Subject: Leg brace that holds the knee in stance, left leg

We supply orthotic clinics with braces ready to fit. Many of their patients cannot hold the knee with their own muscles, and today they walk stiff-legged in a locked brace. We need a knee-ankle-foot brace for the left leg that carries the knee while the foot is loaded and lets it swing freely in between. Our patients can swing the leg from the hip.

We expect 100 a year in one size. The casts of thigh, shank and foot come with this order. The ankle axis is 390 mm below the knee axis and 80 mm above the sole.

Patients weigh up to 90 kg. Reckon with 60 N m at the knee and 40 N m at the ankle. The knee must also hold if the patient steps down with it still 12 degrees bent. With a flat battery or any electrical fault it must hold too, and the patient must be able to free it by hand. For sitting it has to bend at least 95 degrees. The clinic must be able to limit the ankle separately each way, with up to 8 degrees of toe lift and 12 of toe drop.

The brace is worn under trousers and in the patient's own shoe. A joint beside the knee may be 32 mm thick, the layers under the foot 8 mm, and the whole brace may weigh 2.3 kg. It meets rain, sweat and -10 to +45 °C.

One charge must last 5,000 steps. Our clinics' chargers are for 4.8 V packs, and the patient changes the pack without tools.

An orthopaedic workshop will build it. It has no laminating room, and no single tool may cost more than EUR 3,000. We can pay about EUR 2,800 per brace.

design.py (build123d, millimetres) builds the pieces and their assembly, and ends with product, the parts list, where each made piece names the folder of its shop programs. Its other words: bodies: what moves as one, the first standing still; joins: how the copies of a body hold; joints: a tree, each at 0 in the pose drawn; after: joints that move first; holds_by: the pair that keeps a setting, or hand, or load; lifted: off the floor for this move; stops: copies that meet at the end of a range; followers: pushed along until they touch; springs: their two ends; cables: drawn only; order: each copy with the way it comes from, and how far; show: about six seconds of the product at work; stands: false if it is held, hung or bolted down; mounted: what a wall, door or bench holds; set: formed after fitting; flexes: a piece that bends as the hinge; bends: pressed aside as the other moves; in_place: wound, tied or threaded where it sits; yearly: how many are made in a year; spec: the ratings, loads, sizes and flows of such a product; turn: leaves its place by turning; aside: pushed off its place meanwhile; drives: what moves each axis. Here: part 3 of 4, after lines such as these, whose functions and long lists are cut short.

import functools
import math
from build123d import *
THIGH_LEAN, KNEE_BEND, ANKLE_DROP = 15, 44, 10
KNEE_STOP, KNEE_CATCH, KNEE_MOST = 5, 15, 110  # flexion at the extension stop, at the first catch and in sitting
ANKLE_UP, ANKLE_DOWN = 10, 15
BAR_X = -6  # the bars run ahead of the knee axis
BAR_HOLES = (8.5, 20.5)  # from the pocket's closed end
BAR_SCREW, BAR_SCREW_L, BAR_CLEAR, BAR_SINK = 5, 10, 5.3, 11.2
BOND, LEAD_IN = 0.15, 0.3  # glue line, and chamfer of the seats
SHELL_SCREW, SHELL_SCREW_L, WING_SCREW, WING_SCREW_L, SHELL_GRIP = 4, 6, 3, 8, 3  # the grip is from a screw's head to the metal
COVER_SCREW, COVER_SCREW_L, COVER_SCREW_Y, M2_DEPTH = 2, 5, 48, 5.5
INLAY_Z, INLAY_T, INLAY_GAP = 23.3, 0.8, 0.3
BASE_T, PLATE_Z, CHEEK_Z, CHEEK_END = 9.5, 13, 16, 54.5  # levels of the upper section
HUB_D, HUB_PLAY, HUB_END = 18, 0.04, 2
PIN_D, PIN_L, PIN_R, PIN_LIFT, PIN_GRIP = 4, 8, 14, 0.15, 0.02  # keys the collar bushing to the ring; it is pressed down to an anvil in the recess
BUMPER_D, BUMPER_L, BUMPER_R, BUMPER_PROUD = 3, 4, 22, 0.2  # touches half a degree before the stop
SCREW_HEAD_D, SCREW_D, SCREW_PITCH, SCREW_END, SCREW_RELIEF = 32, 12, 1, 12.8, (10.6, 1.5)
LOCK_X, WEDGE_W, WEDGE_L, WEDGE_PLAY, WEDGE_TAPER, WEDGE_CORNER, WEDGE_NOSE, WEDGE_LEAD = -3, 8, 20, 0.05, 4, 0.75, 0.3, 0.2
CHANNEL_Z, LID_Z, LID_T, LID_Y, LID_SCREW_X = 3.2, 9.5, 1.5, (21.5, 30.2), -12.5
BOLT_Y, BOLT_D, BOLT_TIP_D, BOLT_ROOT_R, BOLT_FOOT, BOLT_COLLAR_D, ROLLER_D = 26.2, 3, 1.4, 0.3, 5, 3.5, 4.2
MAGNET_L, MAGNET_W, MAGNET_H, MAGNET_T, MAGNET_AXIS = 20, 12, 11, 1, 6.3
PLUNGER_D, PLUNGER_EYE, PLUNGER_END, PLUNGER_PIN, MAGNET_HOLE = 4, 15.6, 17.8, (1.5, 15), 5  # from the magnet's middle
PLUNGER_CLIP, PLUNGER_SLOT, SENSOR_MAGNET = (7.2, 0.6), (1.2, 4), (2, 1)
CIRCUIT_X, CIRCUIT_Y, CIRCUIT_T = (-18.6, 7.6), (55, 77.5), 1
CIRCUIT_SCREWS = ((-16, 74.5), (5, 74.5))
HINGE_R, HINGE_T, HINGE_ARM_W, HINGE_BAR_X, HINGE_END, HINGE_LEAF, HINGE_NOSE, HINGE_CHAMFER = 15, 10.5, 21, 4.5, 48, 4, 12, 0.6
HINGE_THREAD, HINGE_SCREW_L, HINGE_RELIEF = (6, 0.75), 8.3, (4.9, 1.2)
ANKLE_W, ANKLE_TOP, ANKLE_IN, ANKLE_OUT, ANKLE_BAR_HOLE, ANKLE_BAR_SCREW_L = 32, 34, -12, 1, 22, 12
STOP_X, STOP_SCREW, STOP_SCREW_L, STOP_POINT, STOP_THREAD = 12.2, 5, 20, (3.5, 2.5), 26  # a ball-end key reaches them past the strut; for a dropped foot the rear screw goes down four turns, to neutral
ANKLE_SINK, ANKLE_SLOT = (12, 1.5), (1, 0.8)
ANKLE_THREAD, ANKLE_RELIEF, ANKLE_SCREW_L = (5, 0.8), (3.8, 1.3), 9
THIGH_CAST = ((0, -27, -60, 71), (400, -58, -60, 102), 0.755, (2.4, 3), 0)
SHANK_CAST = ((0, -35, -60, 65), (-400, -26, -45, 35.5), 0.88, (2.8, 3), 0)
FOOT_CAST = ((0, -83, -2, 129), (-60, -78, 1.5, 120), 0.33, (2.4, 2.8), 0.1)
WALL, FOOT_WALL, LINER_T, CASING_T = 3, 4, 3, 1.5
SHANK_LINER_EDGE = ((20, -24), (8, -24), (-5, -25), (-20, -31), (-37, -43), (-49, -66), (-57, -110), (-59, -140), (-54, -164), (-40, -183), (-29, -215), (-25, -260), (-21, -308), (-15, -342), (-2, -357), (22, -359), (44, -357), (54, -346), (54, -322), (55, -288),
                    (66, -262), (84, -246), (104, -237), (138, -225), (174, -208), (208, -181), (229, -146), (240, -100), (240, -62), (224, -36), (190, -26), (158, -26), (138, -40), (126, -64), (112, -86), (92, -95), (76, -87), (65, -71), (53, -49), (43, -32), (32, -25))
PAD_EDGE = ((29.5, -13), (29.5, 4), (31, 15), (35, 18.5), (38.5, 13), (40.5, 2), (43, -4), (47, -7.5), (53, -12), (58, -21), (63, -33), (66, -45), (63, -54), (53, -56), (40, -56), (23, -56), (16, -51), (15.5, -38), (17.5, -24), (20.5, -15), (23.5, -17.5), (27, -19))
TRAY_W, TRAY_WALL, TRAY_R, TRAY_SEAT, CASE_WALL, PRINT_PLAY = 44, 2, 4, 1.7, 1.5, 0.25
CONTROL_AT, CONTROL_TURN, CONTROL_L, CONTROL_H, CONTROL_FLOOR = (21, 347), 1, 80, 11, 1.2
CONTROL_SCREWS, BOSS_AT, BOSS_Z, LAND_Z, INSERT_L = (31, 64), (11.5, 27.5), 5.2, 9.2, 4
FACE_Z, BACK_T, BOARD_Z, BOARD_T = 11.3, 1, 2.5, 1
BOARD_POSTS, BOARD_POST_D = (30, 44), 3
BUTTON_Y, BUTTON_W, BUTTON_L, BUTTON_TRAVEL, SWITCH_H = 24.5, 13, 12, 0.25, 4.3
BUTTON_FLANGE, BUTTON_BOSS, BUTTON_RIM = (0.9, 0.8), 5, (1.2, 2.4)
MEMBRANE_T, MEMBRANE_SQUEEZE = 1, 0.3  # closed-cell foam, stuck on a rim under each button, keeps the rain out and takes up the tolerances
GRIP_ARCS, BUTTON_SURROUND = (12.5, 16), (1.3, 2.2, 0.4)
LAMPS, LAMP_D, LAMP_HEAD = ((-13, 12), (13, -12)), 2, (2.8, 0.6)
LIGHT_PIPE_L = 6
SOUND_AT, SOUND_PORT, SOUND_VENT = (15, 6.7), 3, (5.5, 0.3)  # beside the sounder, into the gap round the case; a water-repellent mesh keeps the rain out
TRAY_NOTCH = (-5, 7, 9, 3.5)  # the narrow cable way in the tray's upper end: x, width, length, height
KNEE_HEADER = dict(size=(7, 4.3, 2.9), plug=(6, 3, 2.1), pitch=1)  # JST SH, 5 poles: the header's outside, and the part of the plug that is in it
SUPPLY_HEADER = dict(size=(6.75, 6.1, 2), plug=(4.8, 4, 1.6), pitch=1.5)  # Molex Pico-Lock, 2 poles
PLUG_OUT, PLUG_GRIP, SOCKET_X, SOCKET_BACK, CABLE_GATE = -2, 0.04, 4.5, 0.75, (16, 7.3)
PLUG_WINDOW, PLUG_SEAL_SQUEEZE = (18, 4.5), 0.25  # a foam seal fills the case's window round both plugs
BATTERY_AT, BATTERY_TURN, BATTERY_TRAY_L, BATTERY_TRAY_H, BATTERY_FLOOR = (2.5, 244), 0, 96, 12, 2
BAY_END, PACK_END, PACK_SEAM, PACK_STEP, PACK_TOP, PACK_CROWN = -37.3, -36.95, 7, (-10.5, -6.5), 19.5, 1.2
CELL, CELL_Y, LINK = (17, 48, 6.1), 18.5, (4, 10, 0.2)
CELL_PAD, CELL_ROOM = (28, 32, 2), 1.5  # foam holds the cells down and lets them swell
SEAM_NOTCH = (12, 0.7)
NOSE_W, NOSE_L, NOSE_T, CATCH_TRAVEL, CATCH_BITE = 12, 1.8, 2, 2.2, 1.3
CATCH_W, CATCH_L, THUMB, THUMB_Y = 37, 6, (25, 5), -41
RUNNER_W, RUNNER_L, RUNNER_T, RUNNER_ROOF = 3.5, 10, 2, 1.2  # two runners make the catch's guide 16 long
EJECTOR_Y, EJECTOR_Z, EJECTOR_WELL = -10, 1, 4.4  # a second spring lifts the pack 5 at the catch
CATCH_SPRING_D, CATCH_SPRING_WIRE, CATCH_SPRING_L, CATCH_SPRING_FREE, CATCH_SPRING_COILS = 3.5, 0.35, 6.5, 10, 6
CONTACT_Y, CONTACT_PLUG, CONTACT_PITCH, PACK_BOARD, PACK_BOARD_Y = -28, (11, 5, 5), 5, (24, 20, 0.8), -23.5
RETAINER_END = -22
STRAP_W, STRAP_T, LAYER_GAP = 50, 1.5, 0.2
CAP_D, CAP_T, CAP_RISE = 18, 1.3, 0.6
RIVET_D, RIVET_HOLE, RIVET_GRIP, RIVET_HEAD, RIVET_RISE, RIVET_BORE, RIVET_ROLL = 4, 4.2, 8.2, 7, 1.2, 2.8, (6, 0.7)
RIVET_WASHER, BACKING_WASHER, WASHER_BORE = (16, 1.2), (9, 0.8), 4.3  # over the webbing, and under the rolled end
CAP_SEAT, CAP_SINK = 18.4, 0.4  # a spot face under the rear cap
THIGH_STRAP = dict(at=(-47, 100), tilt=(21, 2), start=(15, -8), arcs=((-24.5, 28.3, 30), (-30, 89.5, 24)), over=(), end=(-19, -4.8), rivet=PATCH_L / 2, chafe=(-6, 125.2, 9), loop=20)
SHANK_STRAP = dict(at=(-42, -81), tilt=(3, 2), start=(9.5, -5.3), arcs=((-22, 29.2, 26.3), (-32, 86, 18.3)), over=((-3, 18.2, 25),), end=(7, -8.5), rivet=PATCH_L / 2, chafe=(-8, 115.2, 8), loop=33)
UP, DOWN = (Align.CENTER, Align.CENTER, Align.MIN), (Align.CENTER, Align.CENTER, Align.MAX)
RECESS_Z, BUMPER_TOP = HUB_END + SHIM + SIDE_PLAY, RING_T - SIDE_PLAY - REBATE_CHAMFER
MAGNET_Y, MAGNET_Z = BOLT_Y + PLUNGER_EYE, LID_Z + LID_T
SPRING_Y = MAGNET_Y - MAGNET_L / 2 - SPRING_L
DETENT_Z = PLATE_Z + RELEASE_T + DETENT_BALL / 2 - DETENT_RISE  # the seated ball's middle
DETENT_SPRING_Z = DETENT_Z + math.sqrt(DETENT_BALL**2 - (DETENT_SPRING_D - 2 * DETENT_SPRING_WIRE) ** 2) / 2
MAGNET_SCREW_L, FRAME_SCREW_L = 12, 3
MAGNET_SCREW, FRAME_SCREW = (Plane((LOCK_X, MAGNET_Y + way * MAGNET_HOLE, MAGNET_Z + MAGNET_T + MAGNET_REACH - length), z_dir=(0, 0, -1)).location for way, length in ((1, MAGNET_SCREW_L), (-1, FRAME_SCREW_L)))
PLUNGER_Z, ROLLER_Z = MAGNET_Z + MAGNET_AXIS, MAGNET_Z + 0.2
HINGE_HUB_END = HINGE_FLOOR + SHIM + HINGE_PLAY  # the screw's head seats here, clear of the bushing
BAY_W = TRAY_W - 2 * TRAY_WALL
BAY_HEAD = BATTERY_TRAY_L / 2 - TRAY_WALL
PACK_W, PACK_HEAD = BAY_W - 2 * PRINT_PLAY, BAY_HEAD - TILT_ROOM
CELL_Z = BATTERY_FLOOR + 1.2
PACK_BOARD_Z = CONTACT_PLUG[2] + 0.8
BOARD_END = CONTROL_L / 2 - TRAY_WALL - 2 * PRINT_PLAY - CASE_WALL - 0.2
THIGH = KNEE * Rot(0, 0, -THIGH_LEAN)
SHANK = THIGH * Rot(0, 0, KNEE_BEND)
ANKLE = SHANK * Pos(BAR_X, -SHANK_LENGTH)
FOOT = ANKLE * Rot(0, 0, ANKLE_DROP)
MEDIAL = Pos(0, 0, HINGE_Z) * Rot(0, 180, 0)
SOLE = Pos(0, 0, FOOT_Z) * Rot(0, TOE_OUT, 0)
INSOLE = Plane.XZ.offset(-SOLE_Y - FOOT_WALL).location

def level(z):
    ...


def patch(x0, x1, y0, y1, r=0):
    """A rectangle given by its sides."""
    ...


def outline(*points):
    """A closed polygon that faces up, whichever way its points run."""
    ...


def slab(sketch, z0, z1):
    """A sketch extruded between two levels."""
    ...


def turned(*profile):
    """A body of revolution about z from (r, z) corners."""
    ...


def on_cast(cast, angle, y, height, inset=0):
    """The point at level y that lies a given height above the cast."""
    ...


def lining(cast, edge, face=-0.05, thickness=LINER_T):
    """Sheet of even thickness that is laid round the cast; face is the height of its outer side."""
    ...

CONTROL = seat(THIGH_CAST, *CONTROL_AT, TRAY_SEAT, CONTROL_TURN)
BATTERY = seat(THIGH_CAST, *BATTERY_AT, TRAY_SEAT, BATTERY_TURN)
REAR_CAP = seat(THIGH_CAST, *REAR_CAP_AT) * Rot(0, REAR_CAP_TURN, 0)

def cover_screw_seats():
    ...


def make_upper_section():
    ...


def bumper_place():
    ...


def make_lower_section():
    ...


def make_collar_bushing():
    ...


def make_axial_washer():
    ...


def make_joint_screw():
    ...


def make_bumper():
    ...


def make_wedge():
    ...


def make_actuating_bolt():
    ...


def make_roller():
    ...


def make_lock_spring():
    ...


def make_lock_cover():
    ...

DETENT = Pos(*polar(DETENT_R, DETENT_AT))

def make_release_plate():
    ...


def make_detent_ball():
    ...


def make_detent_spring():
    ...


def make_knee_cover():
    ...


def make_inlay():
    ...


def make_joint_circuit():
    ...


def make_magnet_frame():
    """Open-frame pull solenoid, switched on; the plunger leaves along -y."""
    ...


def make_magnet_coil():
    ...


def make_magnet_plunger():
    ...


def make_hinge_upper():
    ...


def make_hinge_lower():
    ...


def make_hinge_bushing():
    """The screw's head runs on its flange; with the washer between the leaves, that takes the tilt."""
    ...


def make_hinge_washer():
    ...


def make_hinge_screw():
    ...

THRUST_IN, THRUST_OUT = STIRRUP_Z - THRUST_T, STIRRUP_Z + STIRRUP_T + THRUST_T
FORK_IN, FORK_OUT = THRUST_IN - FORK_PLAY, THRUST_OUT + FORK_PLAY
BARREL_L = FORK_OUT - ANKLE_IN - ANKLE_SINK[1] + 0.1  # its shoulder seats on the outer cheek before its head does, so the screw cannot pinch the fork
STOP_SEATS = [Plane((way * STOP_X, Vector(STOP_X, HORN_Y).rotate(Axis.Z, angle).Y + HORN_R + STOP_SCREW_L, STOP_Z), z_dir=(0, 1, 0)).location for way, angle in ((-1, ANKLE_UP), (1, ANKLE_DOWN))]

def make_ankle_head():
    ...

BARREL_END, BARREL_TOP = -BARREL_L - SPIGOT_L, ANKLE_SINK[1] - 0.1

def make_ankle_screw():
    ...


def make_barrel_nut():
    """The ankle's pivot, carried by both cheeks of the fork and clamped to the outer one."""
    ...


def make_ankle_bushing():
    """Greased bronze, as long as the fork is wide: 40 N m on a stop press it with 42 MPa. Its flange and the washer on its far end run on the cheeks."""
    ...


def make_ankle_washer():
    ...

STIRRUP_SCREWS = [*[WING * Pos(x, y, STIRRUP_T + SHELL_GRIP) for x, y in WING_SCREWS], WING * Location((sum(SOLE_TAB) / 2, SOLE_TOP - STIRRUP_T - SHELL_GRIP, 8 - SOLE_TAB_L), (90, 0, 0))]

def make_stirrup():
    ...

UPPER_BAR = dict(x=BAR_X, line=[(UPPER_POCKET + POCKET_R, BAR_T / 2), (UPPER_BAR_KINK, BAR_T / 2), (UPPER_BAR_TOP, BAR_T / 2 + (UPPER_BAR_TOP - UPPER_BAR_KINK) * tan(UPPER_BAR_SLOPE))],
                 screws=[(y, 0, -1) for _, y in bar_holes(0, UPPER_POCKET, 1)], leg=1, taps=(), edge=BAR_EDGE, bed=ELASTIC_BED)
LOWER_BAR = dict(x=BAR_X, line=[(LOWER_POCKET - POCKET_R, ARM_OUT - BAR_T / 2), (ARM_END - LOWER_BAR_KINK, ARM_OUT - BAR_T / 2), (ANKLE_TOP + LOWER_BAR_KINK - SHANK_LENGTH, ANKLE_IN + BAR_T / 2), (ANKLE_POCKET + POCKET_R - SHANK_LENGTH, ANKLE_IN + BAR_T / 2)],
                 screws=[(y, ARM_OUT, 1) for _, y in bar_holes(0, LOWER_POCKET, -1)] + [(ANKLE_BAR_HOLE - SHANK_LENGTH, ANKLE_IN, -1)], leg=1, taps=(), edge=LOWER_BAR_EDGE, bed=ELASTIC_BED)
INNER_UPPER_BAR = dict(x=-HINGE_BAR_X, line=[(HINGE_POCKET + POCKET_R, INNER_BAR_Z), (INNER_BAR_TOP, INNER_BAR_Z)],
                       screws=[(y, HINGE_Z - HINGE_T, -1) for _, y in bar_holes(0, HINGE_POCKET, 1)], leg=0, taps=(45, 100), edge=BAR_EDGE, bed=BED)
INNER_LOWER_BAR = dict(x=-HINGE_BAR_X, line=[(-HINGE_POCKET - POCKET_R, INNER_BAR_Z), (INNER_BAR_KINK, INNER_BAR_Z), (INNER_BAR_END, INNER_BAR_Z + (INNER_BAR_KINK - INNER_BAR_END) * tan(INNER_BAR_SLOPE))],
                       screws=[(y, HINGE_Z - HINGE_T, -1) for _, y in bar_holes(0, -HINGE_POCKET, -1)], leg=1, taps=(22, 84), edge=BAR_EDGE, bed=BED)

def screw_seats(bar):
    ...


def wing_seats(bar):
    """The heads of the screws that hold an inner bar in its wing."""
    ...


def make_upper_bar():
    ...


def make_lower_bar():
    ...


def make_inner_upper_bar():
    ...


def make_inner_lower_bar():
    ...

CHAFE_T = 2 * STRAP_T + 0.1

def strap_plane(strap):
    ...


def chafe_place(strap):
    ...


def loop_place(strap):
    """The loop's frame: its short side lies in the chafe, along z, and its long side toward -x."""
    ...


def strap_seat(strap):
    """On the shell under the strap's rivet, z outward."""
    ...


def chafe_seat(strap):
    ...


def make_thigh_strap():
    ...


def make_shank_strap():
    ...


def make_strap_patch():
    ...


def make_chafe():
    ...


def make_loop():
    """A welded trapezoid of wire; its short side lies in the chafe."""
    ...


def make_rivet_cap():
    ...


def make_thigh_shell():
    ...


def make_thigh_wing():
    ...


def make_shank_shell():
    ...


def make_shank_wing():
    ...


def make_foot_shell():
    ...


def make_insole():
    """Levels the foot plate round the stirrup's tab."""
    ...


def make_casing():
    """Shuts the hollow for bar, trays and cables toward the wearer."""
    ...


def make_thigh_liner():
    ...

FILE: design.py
def make_shank_liner():
    with BuildPart() as liner:
        add(lining(SHANK_CAST, SHANK_LINER_EDGE))
    return liner.part


def make_ankle_pad():
    with BuildPart() as pad:
        add(lining(FOOT_CAST, PAD_EDGE))
    return pad.part


# ---------------------------------------------------------------- controller
def control_screws():
    return [(i * CONTROL_SCREWS[0] / 2, j * CONTROL_SCREWS[1] / 2) for i in (-1, 1) for j in (-1, 1)]


def corners(x, y, r):
    """The four corners of a tray beyond x and y."""
    with BuildSketch() as four:
        add([patch(i * x, i * TRAY_W, j * y, j * CONTROL_L, r) for i in (-1, 1) for j in (-1, 1)])
    return four.sketch

def control_plan(inset, cross=False):
    """The controller's outline; as a cross it clears the tray's screw bosses."""
    inset += PRINT_PLAY
    with BuildSketch() as plan:
        RectangleRounded(BAY_W - 2 * inset, CONTROL_L - 2 * TRAY_WALL - 2 * inset, max(TRAY_R - TRAY_WALL - inset, 1))
        if cross:
            add(corners(BOSS_AT[0] - inset, BOSS_AT[1] - inset, 1.5 + inset), mode=Mode.SUBTRACT)
    return plan.sketch


def tray(length, height, floor, bay_end):
    with BuildPart() as part:
        add(slab(patch(-TRAY_W / 2, TRAY_W / 2, -length / 2, length / 2, TRAY_R), 0, height))
        fillet(part.edges().group_by(Axis.Z)[-1], 0.8)
        add(slab(patch(-BAY_W / 2, BAY_W / 2, bay_end, length / 2 - TRAY_WALL, TRAY_R - TRAY_WALL), floor, height), mode=Mode.SUBTRACT)
    return part.part


def cable_gate(floor):
    return slab(patch(-CABLE_GATE[0] / 2, CABLE_GATE[0] / 2, -CONTROL_L, -BOARD_END + 1), floor, CABLE_GATE[1])


def make_controller_tray():
    with BuildPart() as part:
        add(tray(CONTROL_L, CONTROL_H, CONTROL_FLOOR, TRAY_WALL - CONTROL_L / 2))
        add(slab(corners(*BOSS_AT, 1.5) & control_plan(-1), CONTROL_FLOOR, BOSS_Z))
        add(cable_gate(0), mode=Mode.SUBTRACT)
        with Locations((TRAY_NOTCH[0], CONTROL_L / 2)):
            Box(*TRAY_NOTCH[1:], align=(Align.CENTER, Align.MAX, Align.MIN), mode=Mode.SUBTRACT)
        with Locations(*[(x, y, BOSS_Z) for x, y in control_screws()]):
            CounterBoreHole(1.7, 2, INSERT_L)
    return part.part


def button_plan(grow=0):
    """A rounded triangle that points to the controller's middle, for the lower button."""
    with BuildSketch() as plan:
        add(outline((-BUTTON_W * 0.75, -BUTTON_L / 2), (BUTTON_W * 0.75, -BUTTON_L / 2), (0, BUTTON_L * 1.05)))
        fillet(plan.vertices().sort_by(Axis.Y)[-1], 4.5)
        fillet(plan.vertices().group_by(Axis.Y)[0], 3.5)
        if grow:
            offset(amount=grow)
    return plan.sketch


BUTTON_PLACES = [Rot(0, 0, turn) * Pos(0, -BUTTON_Y) for turn in (0, 180)]
MEMBRANE_Z = BOARD_Z + BOARD_T + SWITCH_H - MEMBRANE_SQUEEZE
KNEE_SOCKET, SUPPLY_SOCKET = (Pos(way * SOCKET_X, SOCKET_BACK - BOARD_END, BOARD_Z + BOARD_T) for way in (1, -1))
WINDOW = Plane.XZ.offset(CONTROL_L / 2 - TRAY_WALL - PRINT_PLAY - CASE_WALL).location * Pos(0, BOARD_Z + BOARD_T + KNEE_HEADER["size"][2] / 2)  # on the inside of the case's lower wall, z outward
VENT = Plane((BAY_W / 2 - PRINT_PLAY - CASE_WALL, *SOUND_AT), z_dir=(-1, 0, 0)).location
JOINT_SOCKET = Pos(BAR_X, CIRCUIT_Y[1] - 2, PLATE_Z + CIRCUIT_T) * Rot(0, 0, 180)


def make_controller_case():
    roof = FACE_Z - CASE_WALL
    with BuildPart() as case:
        add(slab(control_plan(0), CONTROL_FLOOR, FACE_Z))
        fillet(case.edges().group_by(Axis.Z)[-1], 0.6)
        add(slab(corners(BOSS_AT[0] - PRINT_PLAY, BOSS_AT[1] - PRINT_PLAY, 1.5), 0, BOSS_Z), mode=Mode.SUBTRACT)
        add(slab(corners(CONTROL_SCREWS[0] / 2 - 3.6, CONTROL_SCREWS[1] / 2 - 3.6, 2.5), LAND_Z, FACE_Z), mode=Mode.SUBTRACT)
        add(slab(control_plan(CASE_WALL, True), 0, roof), mode=Mode.SUBTRACT)
        with Locations(WINDOW):
            Box(*PLUG_WINDOW, 2 * CASE_WALL + 1, mode=Mode.SUBTRACT)
        with Locations(VENT):
            Hole(SOUND_PORT / 2, depth=CASE_WALL + 1)
        with Locations((0, 0, BOARD_Z + BOARD_T)), GridLocations(*BOARD_POSTS, 2, 2):
            Cylinder(BOARD_POST_D / 2, roof - BOARD_Z - BOARD_T, align=UP)
        for place in BUTTON_PLACES:
            add(slab(button_plan(PRINT_PLAY).moved(place), roof, FACE_Z), mode=Mode.SUBTRACT)
            add(slab((button_plan(BUTTON_RIM[1]) - button_plan(BUTTON_RIM[0])).moved(place), MEMBRANE_Z + MEMBRANE_T, roof))
            inside, outside, depth = BUTTON_SURROUND
            add(slab((button_plan(outside) - button_plan(inside)).moved(place), FACE_Z - depth, FACE_Z), mode=Mode.SUBTRACT)
            with BuildSketch(level(FACE_Z) * place):  # finger ridges that lead to the button
                for r in GRIP_ARCS:
                    with BuildLine(mode=Mode.PRIVATE):
                        arc = CenterArc((0, -2), r, 90 - 450 / r, 900 / r)
                    SlotArc(arc, 1)
            extrude(amount=0.4)
        with Locations(*LAMPS):
            Hole(LAMP_D / 2 + BOND)
        with Locations(*control_screws()):
            Hole(1.7)
    return case.part


def make_controller_back():
    with BuildPart() as back:
        add(slab(control_plan(CASE_WALL + BOND, True), CONTROL_FLOOR, CONTROL_FLOOR + BACK_T))
        with Locations((0, 0, CONTROL_FLOOR)):
            with GridLocations(*BOARD_POSTS, 2, 2):
                Cylinder(BOARD_POST_D / 2, BOARD_Z - CONTROL_FLOOR, align=UP)
            with Locations(*BUTTON_PLACES):
                Cylinder(BOARD_POST_D / 2, BOARD_Z - CONTROL_FLOOR, align=UP)
    return back.part


def control_board_plan():
    return control_plan(CASE_WALL + PRINT_PLAY + 0.2, True)


def make_controller_board():
    with BuildPart() as board:
        add(slab(control_board_plan(), 0, BOARD_T))
    return board.part


def make_button():
    roof, top = FACE_Z - CASE_WALL, FACE_Z + 0.3
    with BuildPart() as button:
        add(slab(button_plan(), roof, top))
        fillet(button.edges().group_by(Axis.Z)[-1], 0.6)
        add(slab(button_plan(BUTTON_FLANGE[0]), roof - BUTTON_FLANGE[1], roof))
        with Locations((0, 0, roof)):
            Cylinder(BUTTON_BOSS / 2, roof - MEMBRANE_Z - MEMBRANE_T, align=DOWN)
        with Locations((0, 0, top + 0.7 - 8)):
            add(Solid.make_sphere(8) & Solid.make_cylinder(5, 2, level(7)))
    return button.part


def membrane_plan():
    return button_plan(BUTTON_RIM[1])


def make_button_membrane():
    with BuildPart() as membrane:
        add(slab(membrane_plan(), 0, MEMBRANE_T))
    return membrane.part


def plug_seal_plan():
    squeeze = 2 * PLUG_SEAL_SQUEEZE
    with BuildSketch() as plan:
        Rectangle(PLUG_WINDOW[0] + squeeze, PLUG_WINDOW[1] + squeeze)
        for way, header in ((1, KNEE_HEADER), (-1, SUPPLY_HEADER)):
            with Locations((way * SOCKET_X, (header["size"][2] - KNEE_HEADER["size"][2]) / 2)):
                Rectangle(header["plug"][0] - squeeze, header["plug"][2] - squeeze, mode=Mode.SUBTRACT)
    return plan.sketch


def make_plug_seal():
    with BuildPart() as seal:
        add(slab(plug_seal_plan(), 0, CASE_WALL))
    return seal.part


def make_sound_vent():
    with BuildPart() as vent:
        Cylinder(SOUND_VENT[0] / 2, SOUND_VENT[1], align=UP)
    return vent.part


def make_light_pipe():
    head, rise = LAMP_HEAD
    with BuildPart() as pipe:
        with BuildSketch(Plane.XZ):
            with BuildLine():
                TangentArc((0, rise), (head / 2, 0), tangent=(1, 0))
                Polyline((head / 2, 0), (LAMP_D / 2, 0), (LAMP_D / 2, -LIGHT_PIPE_L), (0, -LIGHT_PIPE_L), (0, rise))
            make_face()
        revolve(axis=Axis.Z)
    return pipe.part


def make_switch_body():
    with BuildPart() as body:
        Box(6, 6, 3.5, align=UP)
        with GridLocations(7.4, 4.5, 2, 2):
            Box(1.6, 0.7, 0.3, align=UP)
        with Locations((0, 0, 3.5)):
            Cylinder(1.85, 2 * (0.8 + BUTTON_TRAVEL), mode=Mode.SUBTRACT)
    return body.part


def make_switch_stem():
    with BuildPart() as stem:
        with Locations((0, 0, SWITCH_H)):
            Cylinder(1.75, 1.6, align=DOWN)
    return stem.part


def socket(header):
    """Side-entry header, its mouth on y = 0; a rib keys the plug."""
    w, l, h = header["size"]
    with BuildPart() as part:
        add(slab(patch(-w / 2, w / 2, 0, l), 0, h))
        add(plug(header, PLUG_GRIP), mode=Mode.SUBTRACT)
    return part.part


def plug(header, less=0):
    w, l, h = header["plug"]
    low, half = (header["size"][2] - h) / 2, (w - less) / 2
    with BuildPart() as part:
        add(slab(patch(-half, half, PLUG_OUT, l), low, low + h))
        add(slab(patch(-0.3, 0.3, 0, l), low, low + 0.4), mode=Mode.SUBTRACT)
    return part.part


def make_knee_socket():
    return socket(KNEE_HEADER)


def make_knee_plug():
    return plug(KNEE_HEADER)


def make_supply_socket():
    return socket(SUPPLY_HEADER)


def make_supply_plug():
    return plug(SUPPLY_HEADER)


# ---------------------------------------------------------------- battery
CATCH_FACE = BAY_END - 0.3
CATCH_SPRING_Z = BATTERY_TRAY_H - CASE_WALL - 3.2  # close under the thumb
RUNNER_END, TUNNEL_TOP = CATCH_FACE + RUNNER_L, BATTERY_FLOOR + RUNNER_T + PRINT_PLAY + RUNNER_ROOF
TRAY_END = TRAY_WALL - BATTERY_TRAY_L / 2


def retainer_plan(grow=0):
    return patch(-CATCH_W / 2 - PRINT_PLAY - grow, CATCH_W / 2 + PRINT_PLAY + grow, TRAY_END - grow, RETAINER_END + grow, 1)


def thumb_plan(grow=0, travel=0):
    return patch(-THUMB[0] / 2 - grow, THUMB[0] / 2 + grow, THUMB_Y - THUMB[1] / 2 - travel, THUMB_Y + THUMB[1] / 2, THUMB[1] / 2 - 0.1)


def runner_ways(grow, outside):
    """The two strips in which the catch's runners lie, widened out to x = outside."""
    with BuildSketch() as ways:
        add([patch(way * (CATCH_W / 2 - RUNNER_W - grow), way * outside, CATCH_FACE - 1, RUNNER_END + grow) for way in (-1, 1)])
    return ways.sketch


def make_battery_tray():
    roof = BATTERY_TRAY_H - CASE_WALL
    with BuildPart() as part:
        add(tray(BATTERY_TRAY_L, BATTERY_TRAY_H, BATTERY_FLOOR, BAY_END))
        add(slab(retainer_plan(), 0, roof), mode=Mode.SUBTRACT)
        add(slab(retainer_plan(1), 0, BATTERY_FLOOR / 2), mode=Mode.SUBTRACT)
        add(slab(runner_ways(0, BAY_W / 2) & patch(-TRAY_W, TRAY_W, BAY_END, 0), TUNNEL_TOP - RUNNER_ROOF, TUNNEL_TOP))  # ledges over the runners
        with Locations((0, EJECTOR_Y, EJECTOR_Z)):
            Cylinder(EJECTOR_WELL / 2, BATTERY_FLOOR, align=UP, mode=Mode.SUBTRACT)
            Cylinder(CATCH_SPRING_D / 2 - CATCH_SPRING_WIRE - 0.05, 3, align=UP)
        add(slab(thumb_plan(PRINT_PLAY, CATCH_TRAVEL), roof, BATTERY_TRAY_H), mode=Mode.SUBTRACT)
        add(slab(patch(-NOSE_W / 2 - PRINT_PLAY, NOSE_W / 2 + PRINT_PLAY, BAY_HEAD - 3, BATTERY_TRAY_L), 0, BATTERY_FLOOR + NOSE_T + 0.1), mode=Mode.SUBTRACT)
        add(slab(patch(-2.5, 2.5, -BATTERY_TRAY_L, BAY_END), 0, BATTERY_FLOOR), mode=Mode.SUBTRACT)
    return part.part


def make_plug_retainer():
    with BuildPart() as retainer:
        add(slab(retainer_plan(1 - BOND), 0, BATTERY_FLOOR / 2))
        add(slab(retainer_plan(-BOND), 0, BATTERY_FLOOR))
        add(contact_plug_body(BOND), mode=Mode.SUBTRACT)
        add(slab(patch(-1.6, 1.6, -BATTERY_TRAY_L, CONTACT_Y), 0, 1.2), mode=Mode.SUBTRACT)
    return retainer.part


def contact_plug_body(grow=0):
    """Its flange lies on a ledge of the retainer, which takes the push of the contacts."""
    w, l, h = CONTACT_PLUG[0] + 2 * grow, CONTACT_PLUG[1] + 2 * grow, CONTACT_PLUG[2]
    with BuildPart() as body:
        with Locations((0, CONTACT_Y)):
            Box(w, l, h, align=UP)
        with Locations((0, CONTACT_Y, BATTERY_FLOOR / 2)):
            Box(w + 4, l, BATTERY_FLOOR / 2, align=UP)
    return body.part


def make_battery_plug():
    with BuildPart() as part:
        add(contact_plug_body())
        with Locations((0, CONTACT_Y)), GridLocations(CONTACT_PITCH, 0, 2, 1):
            Cylinder(0.8, PACK_BOARD_Z, align=UP)
    return part.part


def make_battery_catch():
    roof, ledge = BATTERY_TRAY_H - CASE_WALL, BATTERY_FLOOR + NOSE_T + 0.1
    tip = PACK_END + CATCH_BITE
    with BuildPart() as catch:
        add(slab(patch(-CATCH_W / 2, CATCH_W / 2, CATCH_FACE - CATCH_L, CATCH_FACE, 1), BATTERY_FLOOR, roof - 0.2))
        add(slab(runner_ways(0, CATCH_W / 2), BATTERY_FLOOR, BATTERY_FLOOR + RUNNER_T))
        add(slab(thumb_plan(), roof - 0.2, BATTERY_TRAY_H + 0.3))
        with BuildSketch(level(BATTERY_TRAY_H - 0.7)):  # hollow for the thumbnail
            with Locations((0, THUMB_Y)):
                SlotOverall(THUMB[0] - 9, THUMB[1] - 2.4)
        extrude(amount=2, mode=Mode.SUBTRACT)
        with BuildSketch(Plane.YZ):
            add(outline((CATCH_FACE, ledge), (tip, ledge), (tip, ledge + 0.5), (CATCH_FACE, ledge + 3.6)))
        extrude(amount=NOSE_W / 2, both=True)
        with Locations(Location((0, TRAY_END + CATCH_SPRING_L, CATCH_SPRING_Z), (90, 0, 0))):
            Cylinder(CATCH_SPRING_D / 2 + PRINT_PLAY, CATCH_L, align=UP, mode=Mode.SUBTRACT)
    return catch.part


def make_catch_spring():
    with BuildPart() as spring:
        Cylinder(CATCH_SPRING_D / 2, CATCH_SPRING_L, align=UP)
        Hole(CATCH_SPRING_D / 2 - CATCH_SPRING_WIRE)
    return spring.part


def pack_plan(inset=0):
    return patch(inset - PACK_W / 2, PACK_W / 2 - inset, PACK_END + inset, PACK_HEAD - inset, max(TRAY_R - TRAY_WALL - inset, 0.5))


def make_battery_base():
    w, l, _ = CONTACT_PLUG
    with BuildPart() as base:
        add(slab(pack_plan(), BATTERY_FLOOR, PACK_SEAM))
        add(slab(pack_plan(CASE_WALL), CELL_Z, PACK_SEAM), mode=Mode.SUBTRACT)
        for half, end in ((NOSE_W / 2, BAY_HEAD + NOSE_L), (NOSE_W, BAY_HEAD - PRINT_PLAY)):  # the nose, and the lip that bears on the tray's end
            add(slab(patch(-half, half, PACK_HEAD - 1, end), BATTERY_FLOOR, BATTERY_FLOOR + NOSE_T))
        add(slab(patch(-w / 2 - 2, w / 2 + 2, PACK_END + 1, CONTACT_Y + l / 2 + 2.8), CELL_Z, PACK_BOARD_Z))  # socket round the plug, which carries the board
        add(slab(patch(-PACK_BOARD[0] / 2, PACK_BOARD[0] / 2, PACK_BOARD_Y + PACK_BOARD[1] / 2 - 1.5, PACK_BOARD_Y + PACK_BOARD[1] / 2), CELL_Z, PACK_BOARD_Z))
        add(slab(patch(-NOSE_W / 2 - 1.5, NOSE_W / 2 + 1.5, PACK_END + 1, PACK_BOARD_Y - PACK_BOARD[1] / 2 - 0.1), CELL_Z, PACK_SEAM))
        add(slab(patch(-w / 2 - 0.5, w / 2 + 0.5, CONTACT_Y - l / 2 - 0.6, CONTACT_Y + l / 2 + 0.6), 0, PACK_SEAM), mode=Mode.SUBTRACT)
        add(slab(patch(-NOSE_W / 2 - 0.5, NOSE_W / 2 + 0.5, PACK_END, PACK_END + CATCH_BITE + 0.3), BATTERY_FLOOR + NOSE_T, PACK_SEAM), mode=Mode.SUBTRACT)  # ledge for the catch
        add(slab(runner_ways(1.6, PACK_W / 2) & pack_plan(), BATTERY_FLOOR, PACK_SEAM))
        add(slab(runner_ways(0.6, PACK_W), 0, TUNNEL_TOP + 0.4), mode=Mode.SUBTRACT)  # clears the tray's ledges
        with Locations((0, EJECTOR_Y, EJECTOR_Z + CATCH_SPRING_L + 1)):  # well for the ejector spring
            Cylinder(EJECTOR_WELL / 2 + 1, EJECTOR_Z + CATCH_SPRING_L + 1 - CELL_Z, align=DOWN)
        with Locations(Location((0, EJECTOR_Y, BATTERY_FLOOR), (180, 0, 0))):
            CounterSinkHole(EJECTOR_WELL / 2, EJECTOR_WELL / 2 + 0.7, depth=EJECTOR_Z + CATCH_SPRING_L - BATTERY_FLOOR, counter_sink_angle=90)
        for way in (-1, 1):  # ribs that hold the cells
            add(slab(patch(way * 11, way * PACK_W / 2 - way, CELL_Y - CELL[1] / 2 - 1.4, CELL_Y - CELL[1] / 2 - 0.1), CELL_Z, PACK_SEAM))
    return base.part


def make_battery_lid():
    rim, roof = BATTERY_TRAY_H, CELL_Z + 2 * CELL[2] + CELL_ROOM
    with BuildPart() as lid:
        with BuildSketch(Plane.XZ):
            with BuildLine():
                crown = ThreePointArc((-PACK_W / 2, PACK_TOP - PACK_CROWN), (0, PACK_TOP), (PACK_W / 2, PACK_TOP - PACK_CROWN))
                Polyline(crown @ 0, (-PACK_W / 2, PACK_SEAM), (PACK_W / 2, PACK_SEAM), crown @ 1)
            make_face()
        extrude(amount=BATTERY_TRAY_L, both=True)
        add(slab(pack_plan(), 0, PACK_TOP + 1), mode=Mode.INTERSECT)
        fillet(lid.faces().sort_by(Axis.Z)[-1].edges(), 1.2)
        with BuildSketch(Plane.YZ):
            add(outline((PACK_END - 1, rim), (PACK_STEP[0], rim), (PACK_STEP[1], PACK_TOP + 0.1), (PACK_END - 1, PACK_TOP + 0.1)))
        extrude(amount=PACK_W, both=True, mode=Mode.SUBTRACT)
        with BuildSketch(Plane.YZ):
            low, start, end = rim - CASE_WALL, PACK_END + CASE_WALL, PACK_HEAD - CASE_WALL
            add(outline((start, PACK_SEAM), (start, low), (PACK_STEP[0] + 1, low), (PACK_STEP[1] + 0.4, roof), (end, roof), (end, PACK_SEAM)))
        extrude(amount=PACK_W / 2 - CASE_WALL, both=True, mode=Mode.SUBTRACT)
        for way in (-1, 1):  # tongues that locate it in the base
            add(slab(patch(way * (PACK_W / 2 - CASE_WALL - BOND), way * (PACK_W / 2 - CASE_WALL - 1.2), RUNNER_END + 2, PACK_STEP[0] - 2), PACK_SEAM - 2, rim - 1))
        add(slab(patch(-SEAM_NOTCH[0] / 2, SEAM_NOTCH[0] / 2, PACK_HEAD - SEAM_NOTCH[1], BAY_HEAD), PACK_SEAM, PACK_SEAM + SEAM_NOTCH[1]), mode=Mode.SUBTRACT)
    return lid.part


def cell_places():
    return [Pos(way * (CELL[0] / 2 + 0.1), CELL_Y, CELL_Z + layer * CELL[2]) for layer in (0, 1) for way in (-1, 1)]


def make_cell():
    with BuildPart() as cell:
        Box(*CELL, align=UP)
        fillet(cell.edges().filter_by(Axis.Y), 1.2)
    return cell.part


def cell_pad_plan():
    return patch(-CELL_PAD[0] / 2, CELL_PAD[0] / 2, -CELL_PAD[1] / 2, CELL_PAD[1] / 2, 2)


def make_cell_pad():
    with BuildPart() as pad:
        add(slab(cell_pad_plan(), 0, CELL_PAD[2]))
    return pad.part


def make_cell_link():
    with BuildPart() as link:
        with BuildSketch():
            RectangleRounded(LINK[0], LINK[1], 1)
        extrude(amount=LINK[2])
    return link.part


def pack_board_plan():
    return patch(-PACK_BOARD[0] / 2, PACK_BOARD[0] / 2, -PACK_BOARD[1] / 2, PACK_BOARD[1] / 2, 1)


def make_battery_board():
    with BuildPart() as board:
        add(slab(pack_board_plan(), 0, PACK_BOARD[2]))
    return board.part


# ---------------------------------------------------------------- standard parts
def screw_body(d, length, head):
    with BuildPart() as screw:
        add(turned((0, -length), (0.4 * d, -length), (d / 2, 0.1 * d - length), *head, (0, head[-1][1])))
    return screw.part


def countersunk(d, length, key):
    with BuildPart() as screw:
        add(screw_body(d, length, [(d / 2, -0.62 * d), (1.12 * d, 0)]))
        with BuildSketch():
            RegularPolygon(key / 2, 6, major_radius=False)
        extrude(amount=-0.38 * d, mode=Mode.SUBTRACT)
    return screw.part


def make_bar_screw():
    return countersunk(BAR_SCREW, BAR_SCREW_L, 3)


def make_ankle_bar_screw():
    return countersunk(BAR_SCREW, ANKLE_BAR_SCREW_L, 3)


def cross_recess(top):
    """Size 0, for M2 screws."""
    return slab(patch(-1, 1, -0.25, 0.25) + patch(-0.25, 0.25, -1, 1), top - 1, top)


def make_cover_screw():
    with BuildPart() as screw:
        add(screw_body(COVER_SCREW, COVER_SCREW_L, [(1, -1.2), (1.9, -0.3), (1.9, 0)]))
        add(cross_recess(0), mode=Mode.SUBTRACT)
    return screw.part


def make_magnet_screw():
    return countersunk(COVER_SCREW, MAGNET_SCREW_L, 1.3)


def make_frame_screw():
    return countersunk(COVER_SCREW, FRAME_SCREW_L, 1.3)


def make_circuit_screw():
    with BuildPart() as screw:
        add(screw_body(2, 4, [(1, 0), (2, 0), (2, 0.7), (1.2, 1.6)]))
        add(cross_recess(1.6), mode=Mode.SUBTRACT)
    return screw.part


def button_head(d, length, key):
    head = [(r * d, z * d) for r, z in ((0.5, 0), (0.95, 0), (0.95, 0.08), (0.86, 0.22), (0.66, 0.41), (0.39, 0.55))]
    with BuildPart() as screw:
        add(screw_body(d, length, head))
        with BuildSketch(level(head[-1][1])):
            RegularPolygon(key / 2, 6, major_radius=False)
        extrude(amount=-0.35 * d, mode=Mode.SUBTRACT)
    return screw.part


def make_controller_screw():
    return button_head(3, 8, 2)


def make_shell_screw():
    return countersunk(SHELL_SCREW, SHELL_SCREW_L, 2.5)


def make_wing_screw():
    return countersunk(WING_SCREW, WING_SCREW_L, 2)


def make_cap_nut():
    with BuildPart() as nut:
        with BuildSketch():
            RegularPolygon(5.5 / 2, 6, major_radius=False)
            Circle(1.5, mode=Mode.SUBTRACT)
        extrude(amount=2.4)
    return nut.part


def make_stop_screw():
    r, (point, reach) = STOP_SCREW / 2, STOP_POINT
    with BuildPart() as screw:
        add(turned((0, -STOP_SCREW_L), (point / 2, -STOP_SCREW_L), (point / 2, reach - STOP_SCREW_L), (r, reach + r - point / 2 - STOP_SCREW_L), (r, 0), (0, 0)))
        with BuildSketch():
            RegularPolygon(STOP_SCREW / 4, 6, major_radius=False)
        extrude(amount=-3, mode=Mode.SUBTRACT)
    return screw.part


def ring(outside, bore, z0, z1):
    return turned((bore / 2, z0), (outside / 2, z0), (outside / 2, z1), (bore / 2, z1))


def make_insert():
    return ring(4, 3, -INSERT_L, 0)


def make_bushing_pin():
    r = PIN_D / 2
    return turned((0, 0), (r - 0.4, 0), (r, 0.4), (r, PIN_L - 0.4), (r - 0.4, PIN_L), (0, PIN_L))


def make_sensor_magnet():
    with BuildPart() as magnet:
        Cylinder(SENSOR_MAGNET[0] / 2, SENSOR_MAGNET[1], align=UP)
    return magnet.part


def make_rivet():
    """Drawn as set, its hollow end rolled over."""
    r, head, (roll, thickness), bore = RIVET_D / 2, RIVET_HEAD / 2, RIVET_ROLL, RIVET_BORE / 2
    end = -RIVET_GRIP - thickness
    with BuildPart() as rivet:
        with BuildSketch(Plane.XZ):
            with BuildLine():
                TangentArc((0, RIVET_RISE), (head, RIVET_RISE / 4), tangent=(1, 0))
                Polyline((head, RIVET_RISE / 4), (head, 0), (r, 0), (r, -RIVET_GRIP), (roll / 2, -RIVET_GRIP), (roll / 2, end), (bore, end), (bore, -RIVET_GRIP), (0, 0.8 - RIVET_GRIP), (0, RIVET_RISE))
            make_face()
        revolve(axis=Axis.Z)
    return rivet.part


def make_rivet_washer():
    return ring(RIVET_WASHER[0], WASHER_BORE, 0, RIVET_WASHER[1])


def make_backing_washer():
    return ring(BACKING_WASHER[0], WASHER_BORE, 0, BACKING_WASHER[1])


# ---------------------------------------------------------------- assembly
ON_CONTROL, ON_BATTERY = THIGH * CONTROL, THIGH * BATTERY
THIGH_BAND, SHANK_BAND = THIGH * strap_plane(THIGH_STRAP), SHANK * strap_plane(SHANK_STRAP)
MAGNET = THIGH * Pos(LOCK_X, MAGNET_Y, MAGNET_Z)
PATCHES = [band * strap_seat(strap) * Pos(0, 0, STRAP_T) for band, strap in ((THIGH_BAND, THIGH_STRAP), (SHANK_BAND, SHANK_STRAP))]
CAPS = [PATCHES[0] * Pos(0, 0, STRAP_T), THIGH * REAR_CAP]
RIVETS = [CAPS[0] * Pos(0, 0, CAP_T), *[under * Pos(0, 0, height + RIVET_WASHER[1]) for under, height in (
    (THIGH_BAND * chafe_seat(THIGH_STRAP), CHAFE_T), (PATCHES[1], STRAP_T), (SHANK_BAND * chafe_seat(SHANK_STRAP), CHAFE_T))]]
SHELL_SCREWS = [FOOT * place for place in STIRRUP_SCREWS]
INNER_SCREWS = [link * place for link, bar in ((THIGH, INNER_UPPER_BAR), (SHANK, INNER_LOWER_BAR)) for place in wing_seats(bar)]
INSERTS = [ON_CONTROL * Pos(x, y, BOSS_Z) for x, y in control_screws()]
BAR_SCREWS = [link * place for link, bar in ((THIGH, UPPER_BAR), (THIGH, INNER_UPPER_BAR), (SHANK, LOWER_BAR), (SHANK, INNER_LOWER_BAR)) for place in screw_seats(bar)[: len(BAR_HOLES)]]
SWITCHES = [ON_CONTROL * place * Pos(0, 0, BOARD_Z + BOARD_T) for place in BUTTON_PLACES]
ALONG_Y = Rot(-90, 0, 0)

if __name__ == "__main__":
    bar_screw, cover_screw, circuit_screw, controller_screw, insert = make_bar_screw(), make_cover_screw(), make_circuit_screw(), make_controller_screw(), make_insert()
    button, membrane, light_pipe, switch_body, switch_stem = make_button(), make_button_membrane(), make_light_pipe(), make_switch_body(), make_switch_stem()
    knee_socket, knee_plug = make_knee_socket(), make_knee_plug()
    shell_screw, wing_screw, stop_screw, catch_spring = make_shell_screw(), make_wing_screw(), make_stop_screw(), make_catch_spring()
    strap_patch, rivet_washer, backing_washer = make_strap_patch(), make_rivet_washer(), make_backing_washer()
    cell, cell_link, chafe, loop, rivet_cap, rivet = make_cell(), make_cell_link(), make_chafe(), make_loop(), make_rivet_cap(), make_rivet()
    assembly = Compound(children=[
        THIGH * make_thigh_shell(),  # Thigh shell-1
        THIGH * make_thigh_wing(),  # Thigh wing-1
        THIGH * make_casing(),  # Casing-1
        THIGH * make_thigh_liner(),  # Thigh liner-1
        THIGH * make_upper_bar(),  # Upper bar-1
        THIGH * make_inner_upper_bar(),  # Inner upper bar-1
        THIGH * make_upper_section(),  # Upper section-1
        THIGH * make_joint_screw(),  # Joint screw-1
        THIGH * Pos(0, 0, HUB_END) * make_axial_washer(),  # Axial washer-1
        THIGH * make_wedge(),  # Wedge-1
        THIGH * Pos(LOCK_X, BOLT_Y) * make_actuating_bolt(),  # Actuating bolt-1
        THIGH * Pos(LOCK_X, BOLT_Y, ROLLER_Z) * make_roller(),  # Roller-1
        THIGH * Pos(LOCK_X, SPRING_Y, PLUNGER_Z) * ALONG_Y * make_lock_spring(),  # Lock spring-1
        THIGH * Pos(0, 0, LID_Z) * make_lock_cover(),  # Lock cover-1
        MAGNET * make_magnet_frame(),  # Magnet frame-1
        THIGH * MAGNET_SCREW * make_magnet_screw(),  # Magnet screw-1
        THIGH * FRAME_SCREW * make_frame_screw(),  # Frame screw-1
        MAGNET * make_magnet_coil(),  # Magnet coil-1
        MAGNET * make_magnet_plunger(),  # Magnet plunger-1
        MAGNET * Pos(0, PLUNGER_PIN[1], MAGNET_AXIS) * ALONG_Y * make_sensor_magnet(),  # Sensor magnet-1
        THIGH * Pos(0, 0, PLATE_Z) * make_joint_circuit(),  # Joint circuit-1
        *[THIGH * Pos(x, y, PLATE_Z + CIRCUIT_T) * circuit_screw for x, y in CIRCUIT_SCREWS],  # Circuit screw
        THIGH * Pos(0, 0, PLATE_Z) * make_release_plate(),  # Release plate-1
        THIGH * DETENT * Pos(0, 0, DETENT_Z) * make_detent_ball(),  # Detent ball-1

        THIGH * DETENT * Pos(0, 0, DETENT_SPRING_Z) * make_detent_spring(),  # Detent spring-1
        THIGH * make_knee_cover(),  # Knee cover-1
        THIGH * Pos(0, 0, INLAY_Z) * make_inlay(),  # Inlay-1
        *[THIGH * place * cover_screw for place in (*cover_screw_seats(), Pos(LID_SCREW_X, BOLT_Y, LID_Z + LID_T))],  # Cover screw
        SHANK * make_lower_section(),  # Lower section-1
        SHANK * make_collar_bushing(),  # Collar bushing-1
        SHANK * Pos(0, -PIN_R, RECESS_Z + PIN_LIFT) * make_bushing_pin(),  # Bushing pin-1
        SHANK * Pos(*bumper_place(), BUMPER_TOP - BUMPER_L) * make_bumper(),  # Bumper-1
        THIGH * MEDIAL * make_hinge_upper(),  # Hinge upper-1
        THIGH * MEDIAL * Pos(0, 0, HINGE_HUB_END) * make_hinge_screw(),  # Hinge screw-1
        THIGH * MEDIAL * Pos(0, 0, HINGE_LEAF) * make_hinge_washer(),  # Hinge washer-1
        SHANK * MEDIAL * make_hinge_lower(),  # Hinge lower-1
        SHANK * MEDIAL * make_hinge_bushing(),  # Hinge bushing-1
        *[place * bar_screw for place in BAR_SCREWS],  # Bar screw
        *[place * shell_screw for place in SHELL_SCREWS],  # Shell screw
        *[place * wing_screw for place in INNER_SCREWS],  # Wing screw
        SHANK * make_shank_shell(),  # Shank shell-1
        SHANK * make_shank_wing(),  # Shank wing-1
        SHANK * make_shank_liner(),  # Shank liner-1
        SHANK * make_lower_bar(),  # Lower bar-1
        SHANK * make_inner_lower_bar(),  # Inner lower bar-1
        ANKLE * make_ankle_head(),  # Ankle head-1
        *[ANKLE * place * stop_screw for place in STOP_SEATS],  # Stop screw
        ANKLE * Pos(0, 0, FORK_OUT - BARREL_L) * Rot(180, 0, 0) * make_barrel_nut(),  # Barrel nut-1
        ANKLE * Pos(0, 0, ANKLE_OUT - ANKLE_SINK[1]) * Rot(0, 0, 60) * make_ankle_screw(),  # Ankle screw-1
        SHANK * screw_seats(LOWER_BAR)[-1] * make_ankle_bar_screw(),  # Ankle bar screw-1
        FOOT * make_ankle_bushing(),  # Ankle bushing-1
        FOOT * Pos(0, 0, THRUST_IN) * make_ankle_washer(),  # Ankle washer-1
        FOOT * make_stirrup(),  # Stirrup-1
        FOOT * SOLE * make_foot_shell(),  # Foot shell-1
        FOOT * SOLE * make_ankle_pad(),  # Ankle pad-1
        FOOT * SOLE * INSOLE * make_insole(),  # Insole-1
        THIGH_BAND * make_thigh_strap(),  # Thigh strap-1
        SHANK_BAND * make_shank_strap(),  # Shank strap-1
        *[frame * chafe_place(strap) * chafe for frame, strap in ((THIGH_BAND, THIGH_STRAP), (SHANK_BAND, SHANK_STRAP))],  # Chafe
        *[frame * loop_place(strap) * loop for frame, strap in ((THIGH_BAND, THIGH_STRAP), (SHANK_BAND, SHANK_STRAP))],  # Loop
        *[place * rivet_cap for place in CAPS],  # Rivet cap
        CAPS[1] * Pos(0, 0, CAP_SINK - WALL) * Rot(180, 0, 0) * make_cap_nut(),  # Cap nut-1
        *[place * strap_patch for place in PATCHES],  # Strap patch
        *[place * Pos(0, 0, -RIVET_WASHER[1]) * rivet_washer for place in RIVETS[1:]],  # Rivet washer
        *[place * Pos(0, 0, -RIVET_GRIP) * backing_washer for place in RIVETS],  # Backing washer
        *[place * rivet for place in RIVETS],  # Rivet
        ON_CONTROL * make_controller_tray(),  # Controller tray-1
        ON_CONTROL * make_controller_case(),  # Controller case-1
        ON_CONTROL * make_controller_back(),  # Controller back-1
        ON_CONTROL * Pos(0, 0, BOARD_Z) * make_controller_board(),  # Controller board-1
        *[ON_CONTROL * place * button for place in BUTTON_PLACES],  # Button
        *[ON_CONTROL * place * Pos(0, 0, MEMBRANE_Z) * membrane for place in BUTTON_PLACES],  # Button membrane
        *[ON_CONTROL * Pos(x, y, FACE_Z) * light_pipe for x, y in LAMPS],  # Light pipe
        ON_CONTROL * WINDOW * make_plug_seal(),  # Plug seal-1
        ON_CONTROL * VENT * make_sound_vent(),  # Sound vent-1
        *[place * switch_body for place in SWITCHES],  # Switch body
        *[place * switch_stem for place in SWITCHES],  # Switch stem
        *[place * insert for place in INSERTS],  # Insert
        *[place * controller_screw for place in (*[ON_CONTROL * Pos(x, y, LAND_Z) for x, y in control_screws()], CAPS[1] * Pos(0, 0, CAP_T))],  # Controller screw
        *[place * knee_socket for place in (ON_CONTROL * KNEE_SOCKET, THIGH * JOINT_SOCKET)],  # Knee socket
        *[place * knee_plug for place in (ON_CONTROL * KNEE_SOCKET, THIGH * JOINT_SOCKET)],  # Knee plug
        ON_CONTROL * SUPPLY_SOCKET * make_supply_socket(),  # Supply socket-1
        ON_CONTROL * SUPPLY_SOCKET * make_supply_plug(),  # Supply plug-1
        ON_BATTERY * make_battery_tray(),  # Battery tray-1
        ON_BATTERY * make_plug_retainer(),  # Plug retainer-1
        ON_BATTERY * make_battery_plug(),  # Battery plug-1
        ON_BATTERY * make_battery_catch(),  # Battery catch-1
        *[ON_BATTERY * place * catch_spring for place in (Pos(0, TRAY_END, CATCH_SPRING_Z) * ALONG_Y, Pos(0, EJECTOR_Y, EJECTOR_Z))],  # Catch spring
        ON_BATTERY * make_battery_base(),  # Battery base-1
        ON_BATTERY * make_battery_lid(),  # Battery lid-1
        ON_BATTERY * Pos(0, PACK_BOARD_Y, PACK_BOARD_Z) * make_battery_board(),  # Battery board-1
        *[ON_BATTERY * place * cell for place in cell_places()],  # Cell
        ON_BATTERY * Pos(0, CELL_Y, CELL_Z + 2 * CELL[2]) * make_cell_pad(),  # Cell pad-1
        *[ON_BATTERY * place * Pos(0, CELL[1] / 2, CELL[2]) * ALONG_Y * cell_link for place in cell_places()[:2]],  # Cell link
    ])


def at(frame, x=0, y=0, z=0):
    return [round(v, 3) for v in (frame * Pos(x, y, z)).position]


def way(frame, x=0, y=0, z=0):
    return [round(v, 6) for v in ((frame * Pos(x, y, z)).position - frame.position).normalized()]


def copies(name, *numbers):
    return [f"{name}-{n}" for n in numbers]


def made(name, material, finish, **more):
    return {name: {"folder": name.lower().replace(" ", "_"), "material": material, "finish": finish, **more}}


def thread(male, d, pitch, start, end):
    return {"male": male, "d": d, "pitch": pitch, "from": list(start), "to": list(end)}


def put(*names, frame=None, side=(0, 0, 1), travel=30):
    return {"put": list(names), "from": way(frame, *side), "travel": travel} if frame else {"put": list(names)}


def riveted(n, top):
    return [put(top, frame=RIVETS[n - 1]), put(f"Backing washer-{n}", frame=RIVETS[n - 1], side=INWARD), put(f"Rivet-{n}", frame=RIVETS[n - 1])]


def in_hollow(places, shift, drop=0):
    """Points of a cable under the thigh shell; shift moves it round the thigh, beside the others."""
    return [["thigh", at(THIGH, *on_cast(THIGH_CAST, a + shift, y + drop, height))] for a, y, height in places]


def lead(body, frame, point, direction=None):
    return [body, at(frame, *point)] + ([way(frame, *direction)] if direction else [])


def pole(header, count):
    """Where a core leaves its plug, so many pitches from the middle."""
    return count * header["pitch"], PLUG_OUT, header["size"][2] / 2


INWARD = (0, 0, -1)
SILVER, BLACK, BLUE, STEEL, TITANIUM = "#c4c8c0 paint", "#141410 plastic", "#1560d8 plastic", "stainless steel", "titanium"
SOLENOID = "open-frame pull solenoid 5 V, 0.6 A, 25% duty, 20 x 12 x 11, 0.6 N at 4 mm, 4 N home, conical pole, non-magnetic push pin, with a spring clip and no spring"
TACT = "tactile switch 6 x 6 x 4.3, surface mount, 1.6 N"
STRAIGHT, ANKLE_LIFTED = KNEE_STOP - KNEE_BEND, -ANKLE_UP - ANKLE_DROP
CELL_FOOT = CELL_Y - CELL[1] / 2
PACK_PADS = [(x, PACK_BOARD_Y + 7, PACK_BOARD_Z + PACK_BOARD[2]) for x in (8, -8)]  # plus, minus
COIL_PADS = [(x, CIRCUIT_Y[0] + 3, PLATE_Z + CIRCUIT_T) for x in (-15.5, -11.5)]

product = {
    "name": "Stance-control knee-ankle-foot orthosis, left",
    "yearly": 100,
    "pieces": {
        **made("Thigh shell", "PC-ABS", SILVER), **made("Thigh wing", "PC-ABS", SILVER), **made("Shank shell", "PC-ABS", SILVER), **made("Shank wing", "PC-ABS", SILVER),
        **made("Foot shell", "PC-ABS", SILVER), **made("Casing", "PC-ABS", BLACK), **made("Insole", "foam", "#a8aca4 foam"),
        **made("Thigh liner", "foam", "black fabric"), **made("Shank liner", "foam", "black fabric"), **made("Ankle pad", "foam", "#e8b070 foam"),
        **made("Thigh strap", "fabric", "#25251a fabric"), **made("Shank strap", "fabric", "#25251a fabric"), **made("Chafe", "fabric", "black fabric"), **made("Strap patch", "fabric", "black fabric"),
        **made("Rivet cap", "acetal (POM)", "white plastic"),
        **made("Upper bar", "stainless spring steel 301", STEEL), **made("Lower bar", "stainless spring steel 301", STEEL),
        **made("Inner upper bar", "titanium grade 2", TITANIUM), **made("Inner lower bar", "titanium grade 2", TITANIUM),
        # All 420 is cut from bar that comes quenched and tempered, with 600 MPa yield; the 17-4 PH comes aged to H1025, with 1,000, for the extension stop.
        **made("Upper section", "stainless steel 17-4 PH", STEEL, threads=[thread(False, SCREW_D, SCREW_PITCH, (0, 0, HUB_END), (0, 0, PLATE_Z))]),
        **made("Lower section", "stainless steel 420", STEEL),
        **made("Joint screw", "stainless steel 420", STEEL, threads=[thread(True, SCREW_D, SCREW_PITCH, (0, 0, HUB_END + SCREW_RELIEF[1]), (0, 0, SCREW_END))]),
        **made("Collar bushing", "phenolic laminate", "dark grey plastic"),  # a fibre-filled, dry-running bearing plastic for 80 MPa; the lock's 60 N m press it with 32
        **made("Axial washer", "acetal (POM)", "white plastic"), **made("Bumper", "TPU", "black rubber"),
        **made("Wedge", "stainless steel 420", STEEL), **made("Actuating bolt", "stainless steel 420", STEEL), **made("Roller", "phosphor bronze", "bronze"),
        **made("Lock spring", "stainless steel 304", STEEL), **made("Detent spring", "stainless steel 304", STEEL), **made("Lock cover", "stainless steel 304", STEEL), **made("Release plate", "acetal (POM)", BLACK),
        **made("Knee cover", "PA12", BLACK), **made("Inlay", "aluminium 5052-H32", "#eef0e8 paint"), **made("Joint circuit", "FR4", "green"),
        **made("Hinge upper", "titanium grade 2", TITANIUM, threads=[thread(False, *HINGE_THREAD, (0, 0, HINGE_HUB_END), (0, 0, 0))]),
        **made("Hinge lower", "titanium grade 2", TITANIUM), **made("Hinge bushing", "phosphor bronze", "bronze"), **made("Hinge washer", "acetal (POM)", "white plastic"),
        **made("Hinge screw", "stainless steel 420", STEEL, threads=[thread(True, *HINGE_THREAD, (0, 0, -HINGE_RELIEF[1]), (0, 0, -HINGE_SCREW_L))]),
        **made("Ankle head", "stainless steel 420", STEEL),
        **made("Barrel nut", "stainless steel 420", STEEL, threads=[thread(False, *ANKLE_THREAD, (0, 0, BARREL_END), (0, 0, BARREL_TOP))]),
        **made("Ankle screw", "stainless steel 303", STEEL, threads=[thread(True, *ANKLE_THREAD, (0, 0, -ANKLE_RELIEF[1]), (0, 0, -ANKLE_SCREW_L))]),
        **made("Stirrup", "stainless spring steel 301", STEEL), **made("Ankle bushing", "phosphor bronze", "bronze"), **made("Ankle washer", "phosphor bronze", "bronze"),
        **made("Controller tray", "PA12", BLACK), **made("Controller case", "PA12", BLACK), **made("Controller back", "PA12", BLACK),
        **made("Controller board", "FR4", "green"), **made("Button", "PA12", BLUE), **made("Button membrane", "foam", "black foam"), **made("Plug seal", "foam", "black foam"),
        **made("Battery tray", "PA12", BLACK), **made("Plug retainer", "PA12", BLACK), **made("Battery catch", "PA12", BLUE), **made("Catch spring", "stainless steel 304", STEEL),
        **made("Battery base", "PA12", BLACK), **made("Battery lid", "PA12", BLACK), **made("Battery board", "FR4", "green"), **made("Cell pad", "foam", "black foam"),
        **made("Cell link", "nickel silver", "nickel"),
        # Bar screws, both screws of the magnet, the lock cover's screw, joint screw, hinge screw and ankle screw are set with threadlocker, which no join names
        "Bar screw": {"bought": "ISO10642 M5x10", "finish": STEEL},
        "Shell screw": {"bought": "ISO10642 M4x6", "finish": STEEL},
        "Wing screw": {"bought": "ISO10642 M3x8", "finish": STEEL},
        "Cap nut": {"bought": "ISO4032 M3", "finish": STEEL},
        "Ankle bar screw": {"bought": "ISO10642 M5x12", "finish": STEEL},
        "Stop screw": {"bought": "set screw with dog point, ISO 4028 M5 x 20, hardened 45H, zinc flake, with a nylon locking patch", "material": "hardened alloy steel", "finish": "zinc steel", "grams": 2.2,
                       "threads": [thread(True, STOP_SCREW, 0.8, (0, 0, 0), (0, 0, STOP_POINT[1] - STOP_SCREW_L))]},
        "Cover screw": {"bought": "countersunk screw with cross recess, ISO 7046 M2 x 5", "material": "stainless steel", "finish": STEEL, "grams": 0.15,
                        "threads": [thread(True, COVER_SCREW, 0.4, (0, 0, -1.2), (0, 0, -COVER_SCREW_L))]},
        "Magnet screw": {"bought": "ISO10642 M2x12", "finish": STEEL},
        "Frame screw": {"bought": "ISO10642 M2x3", "finish": STEEL},
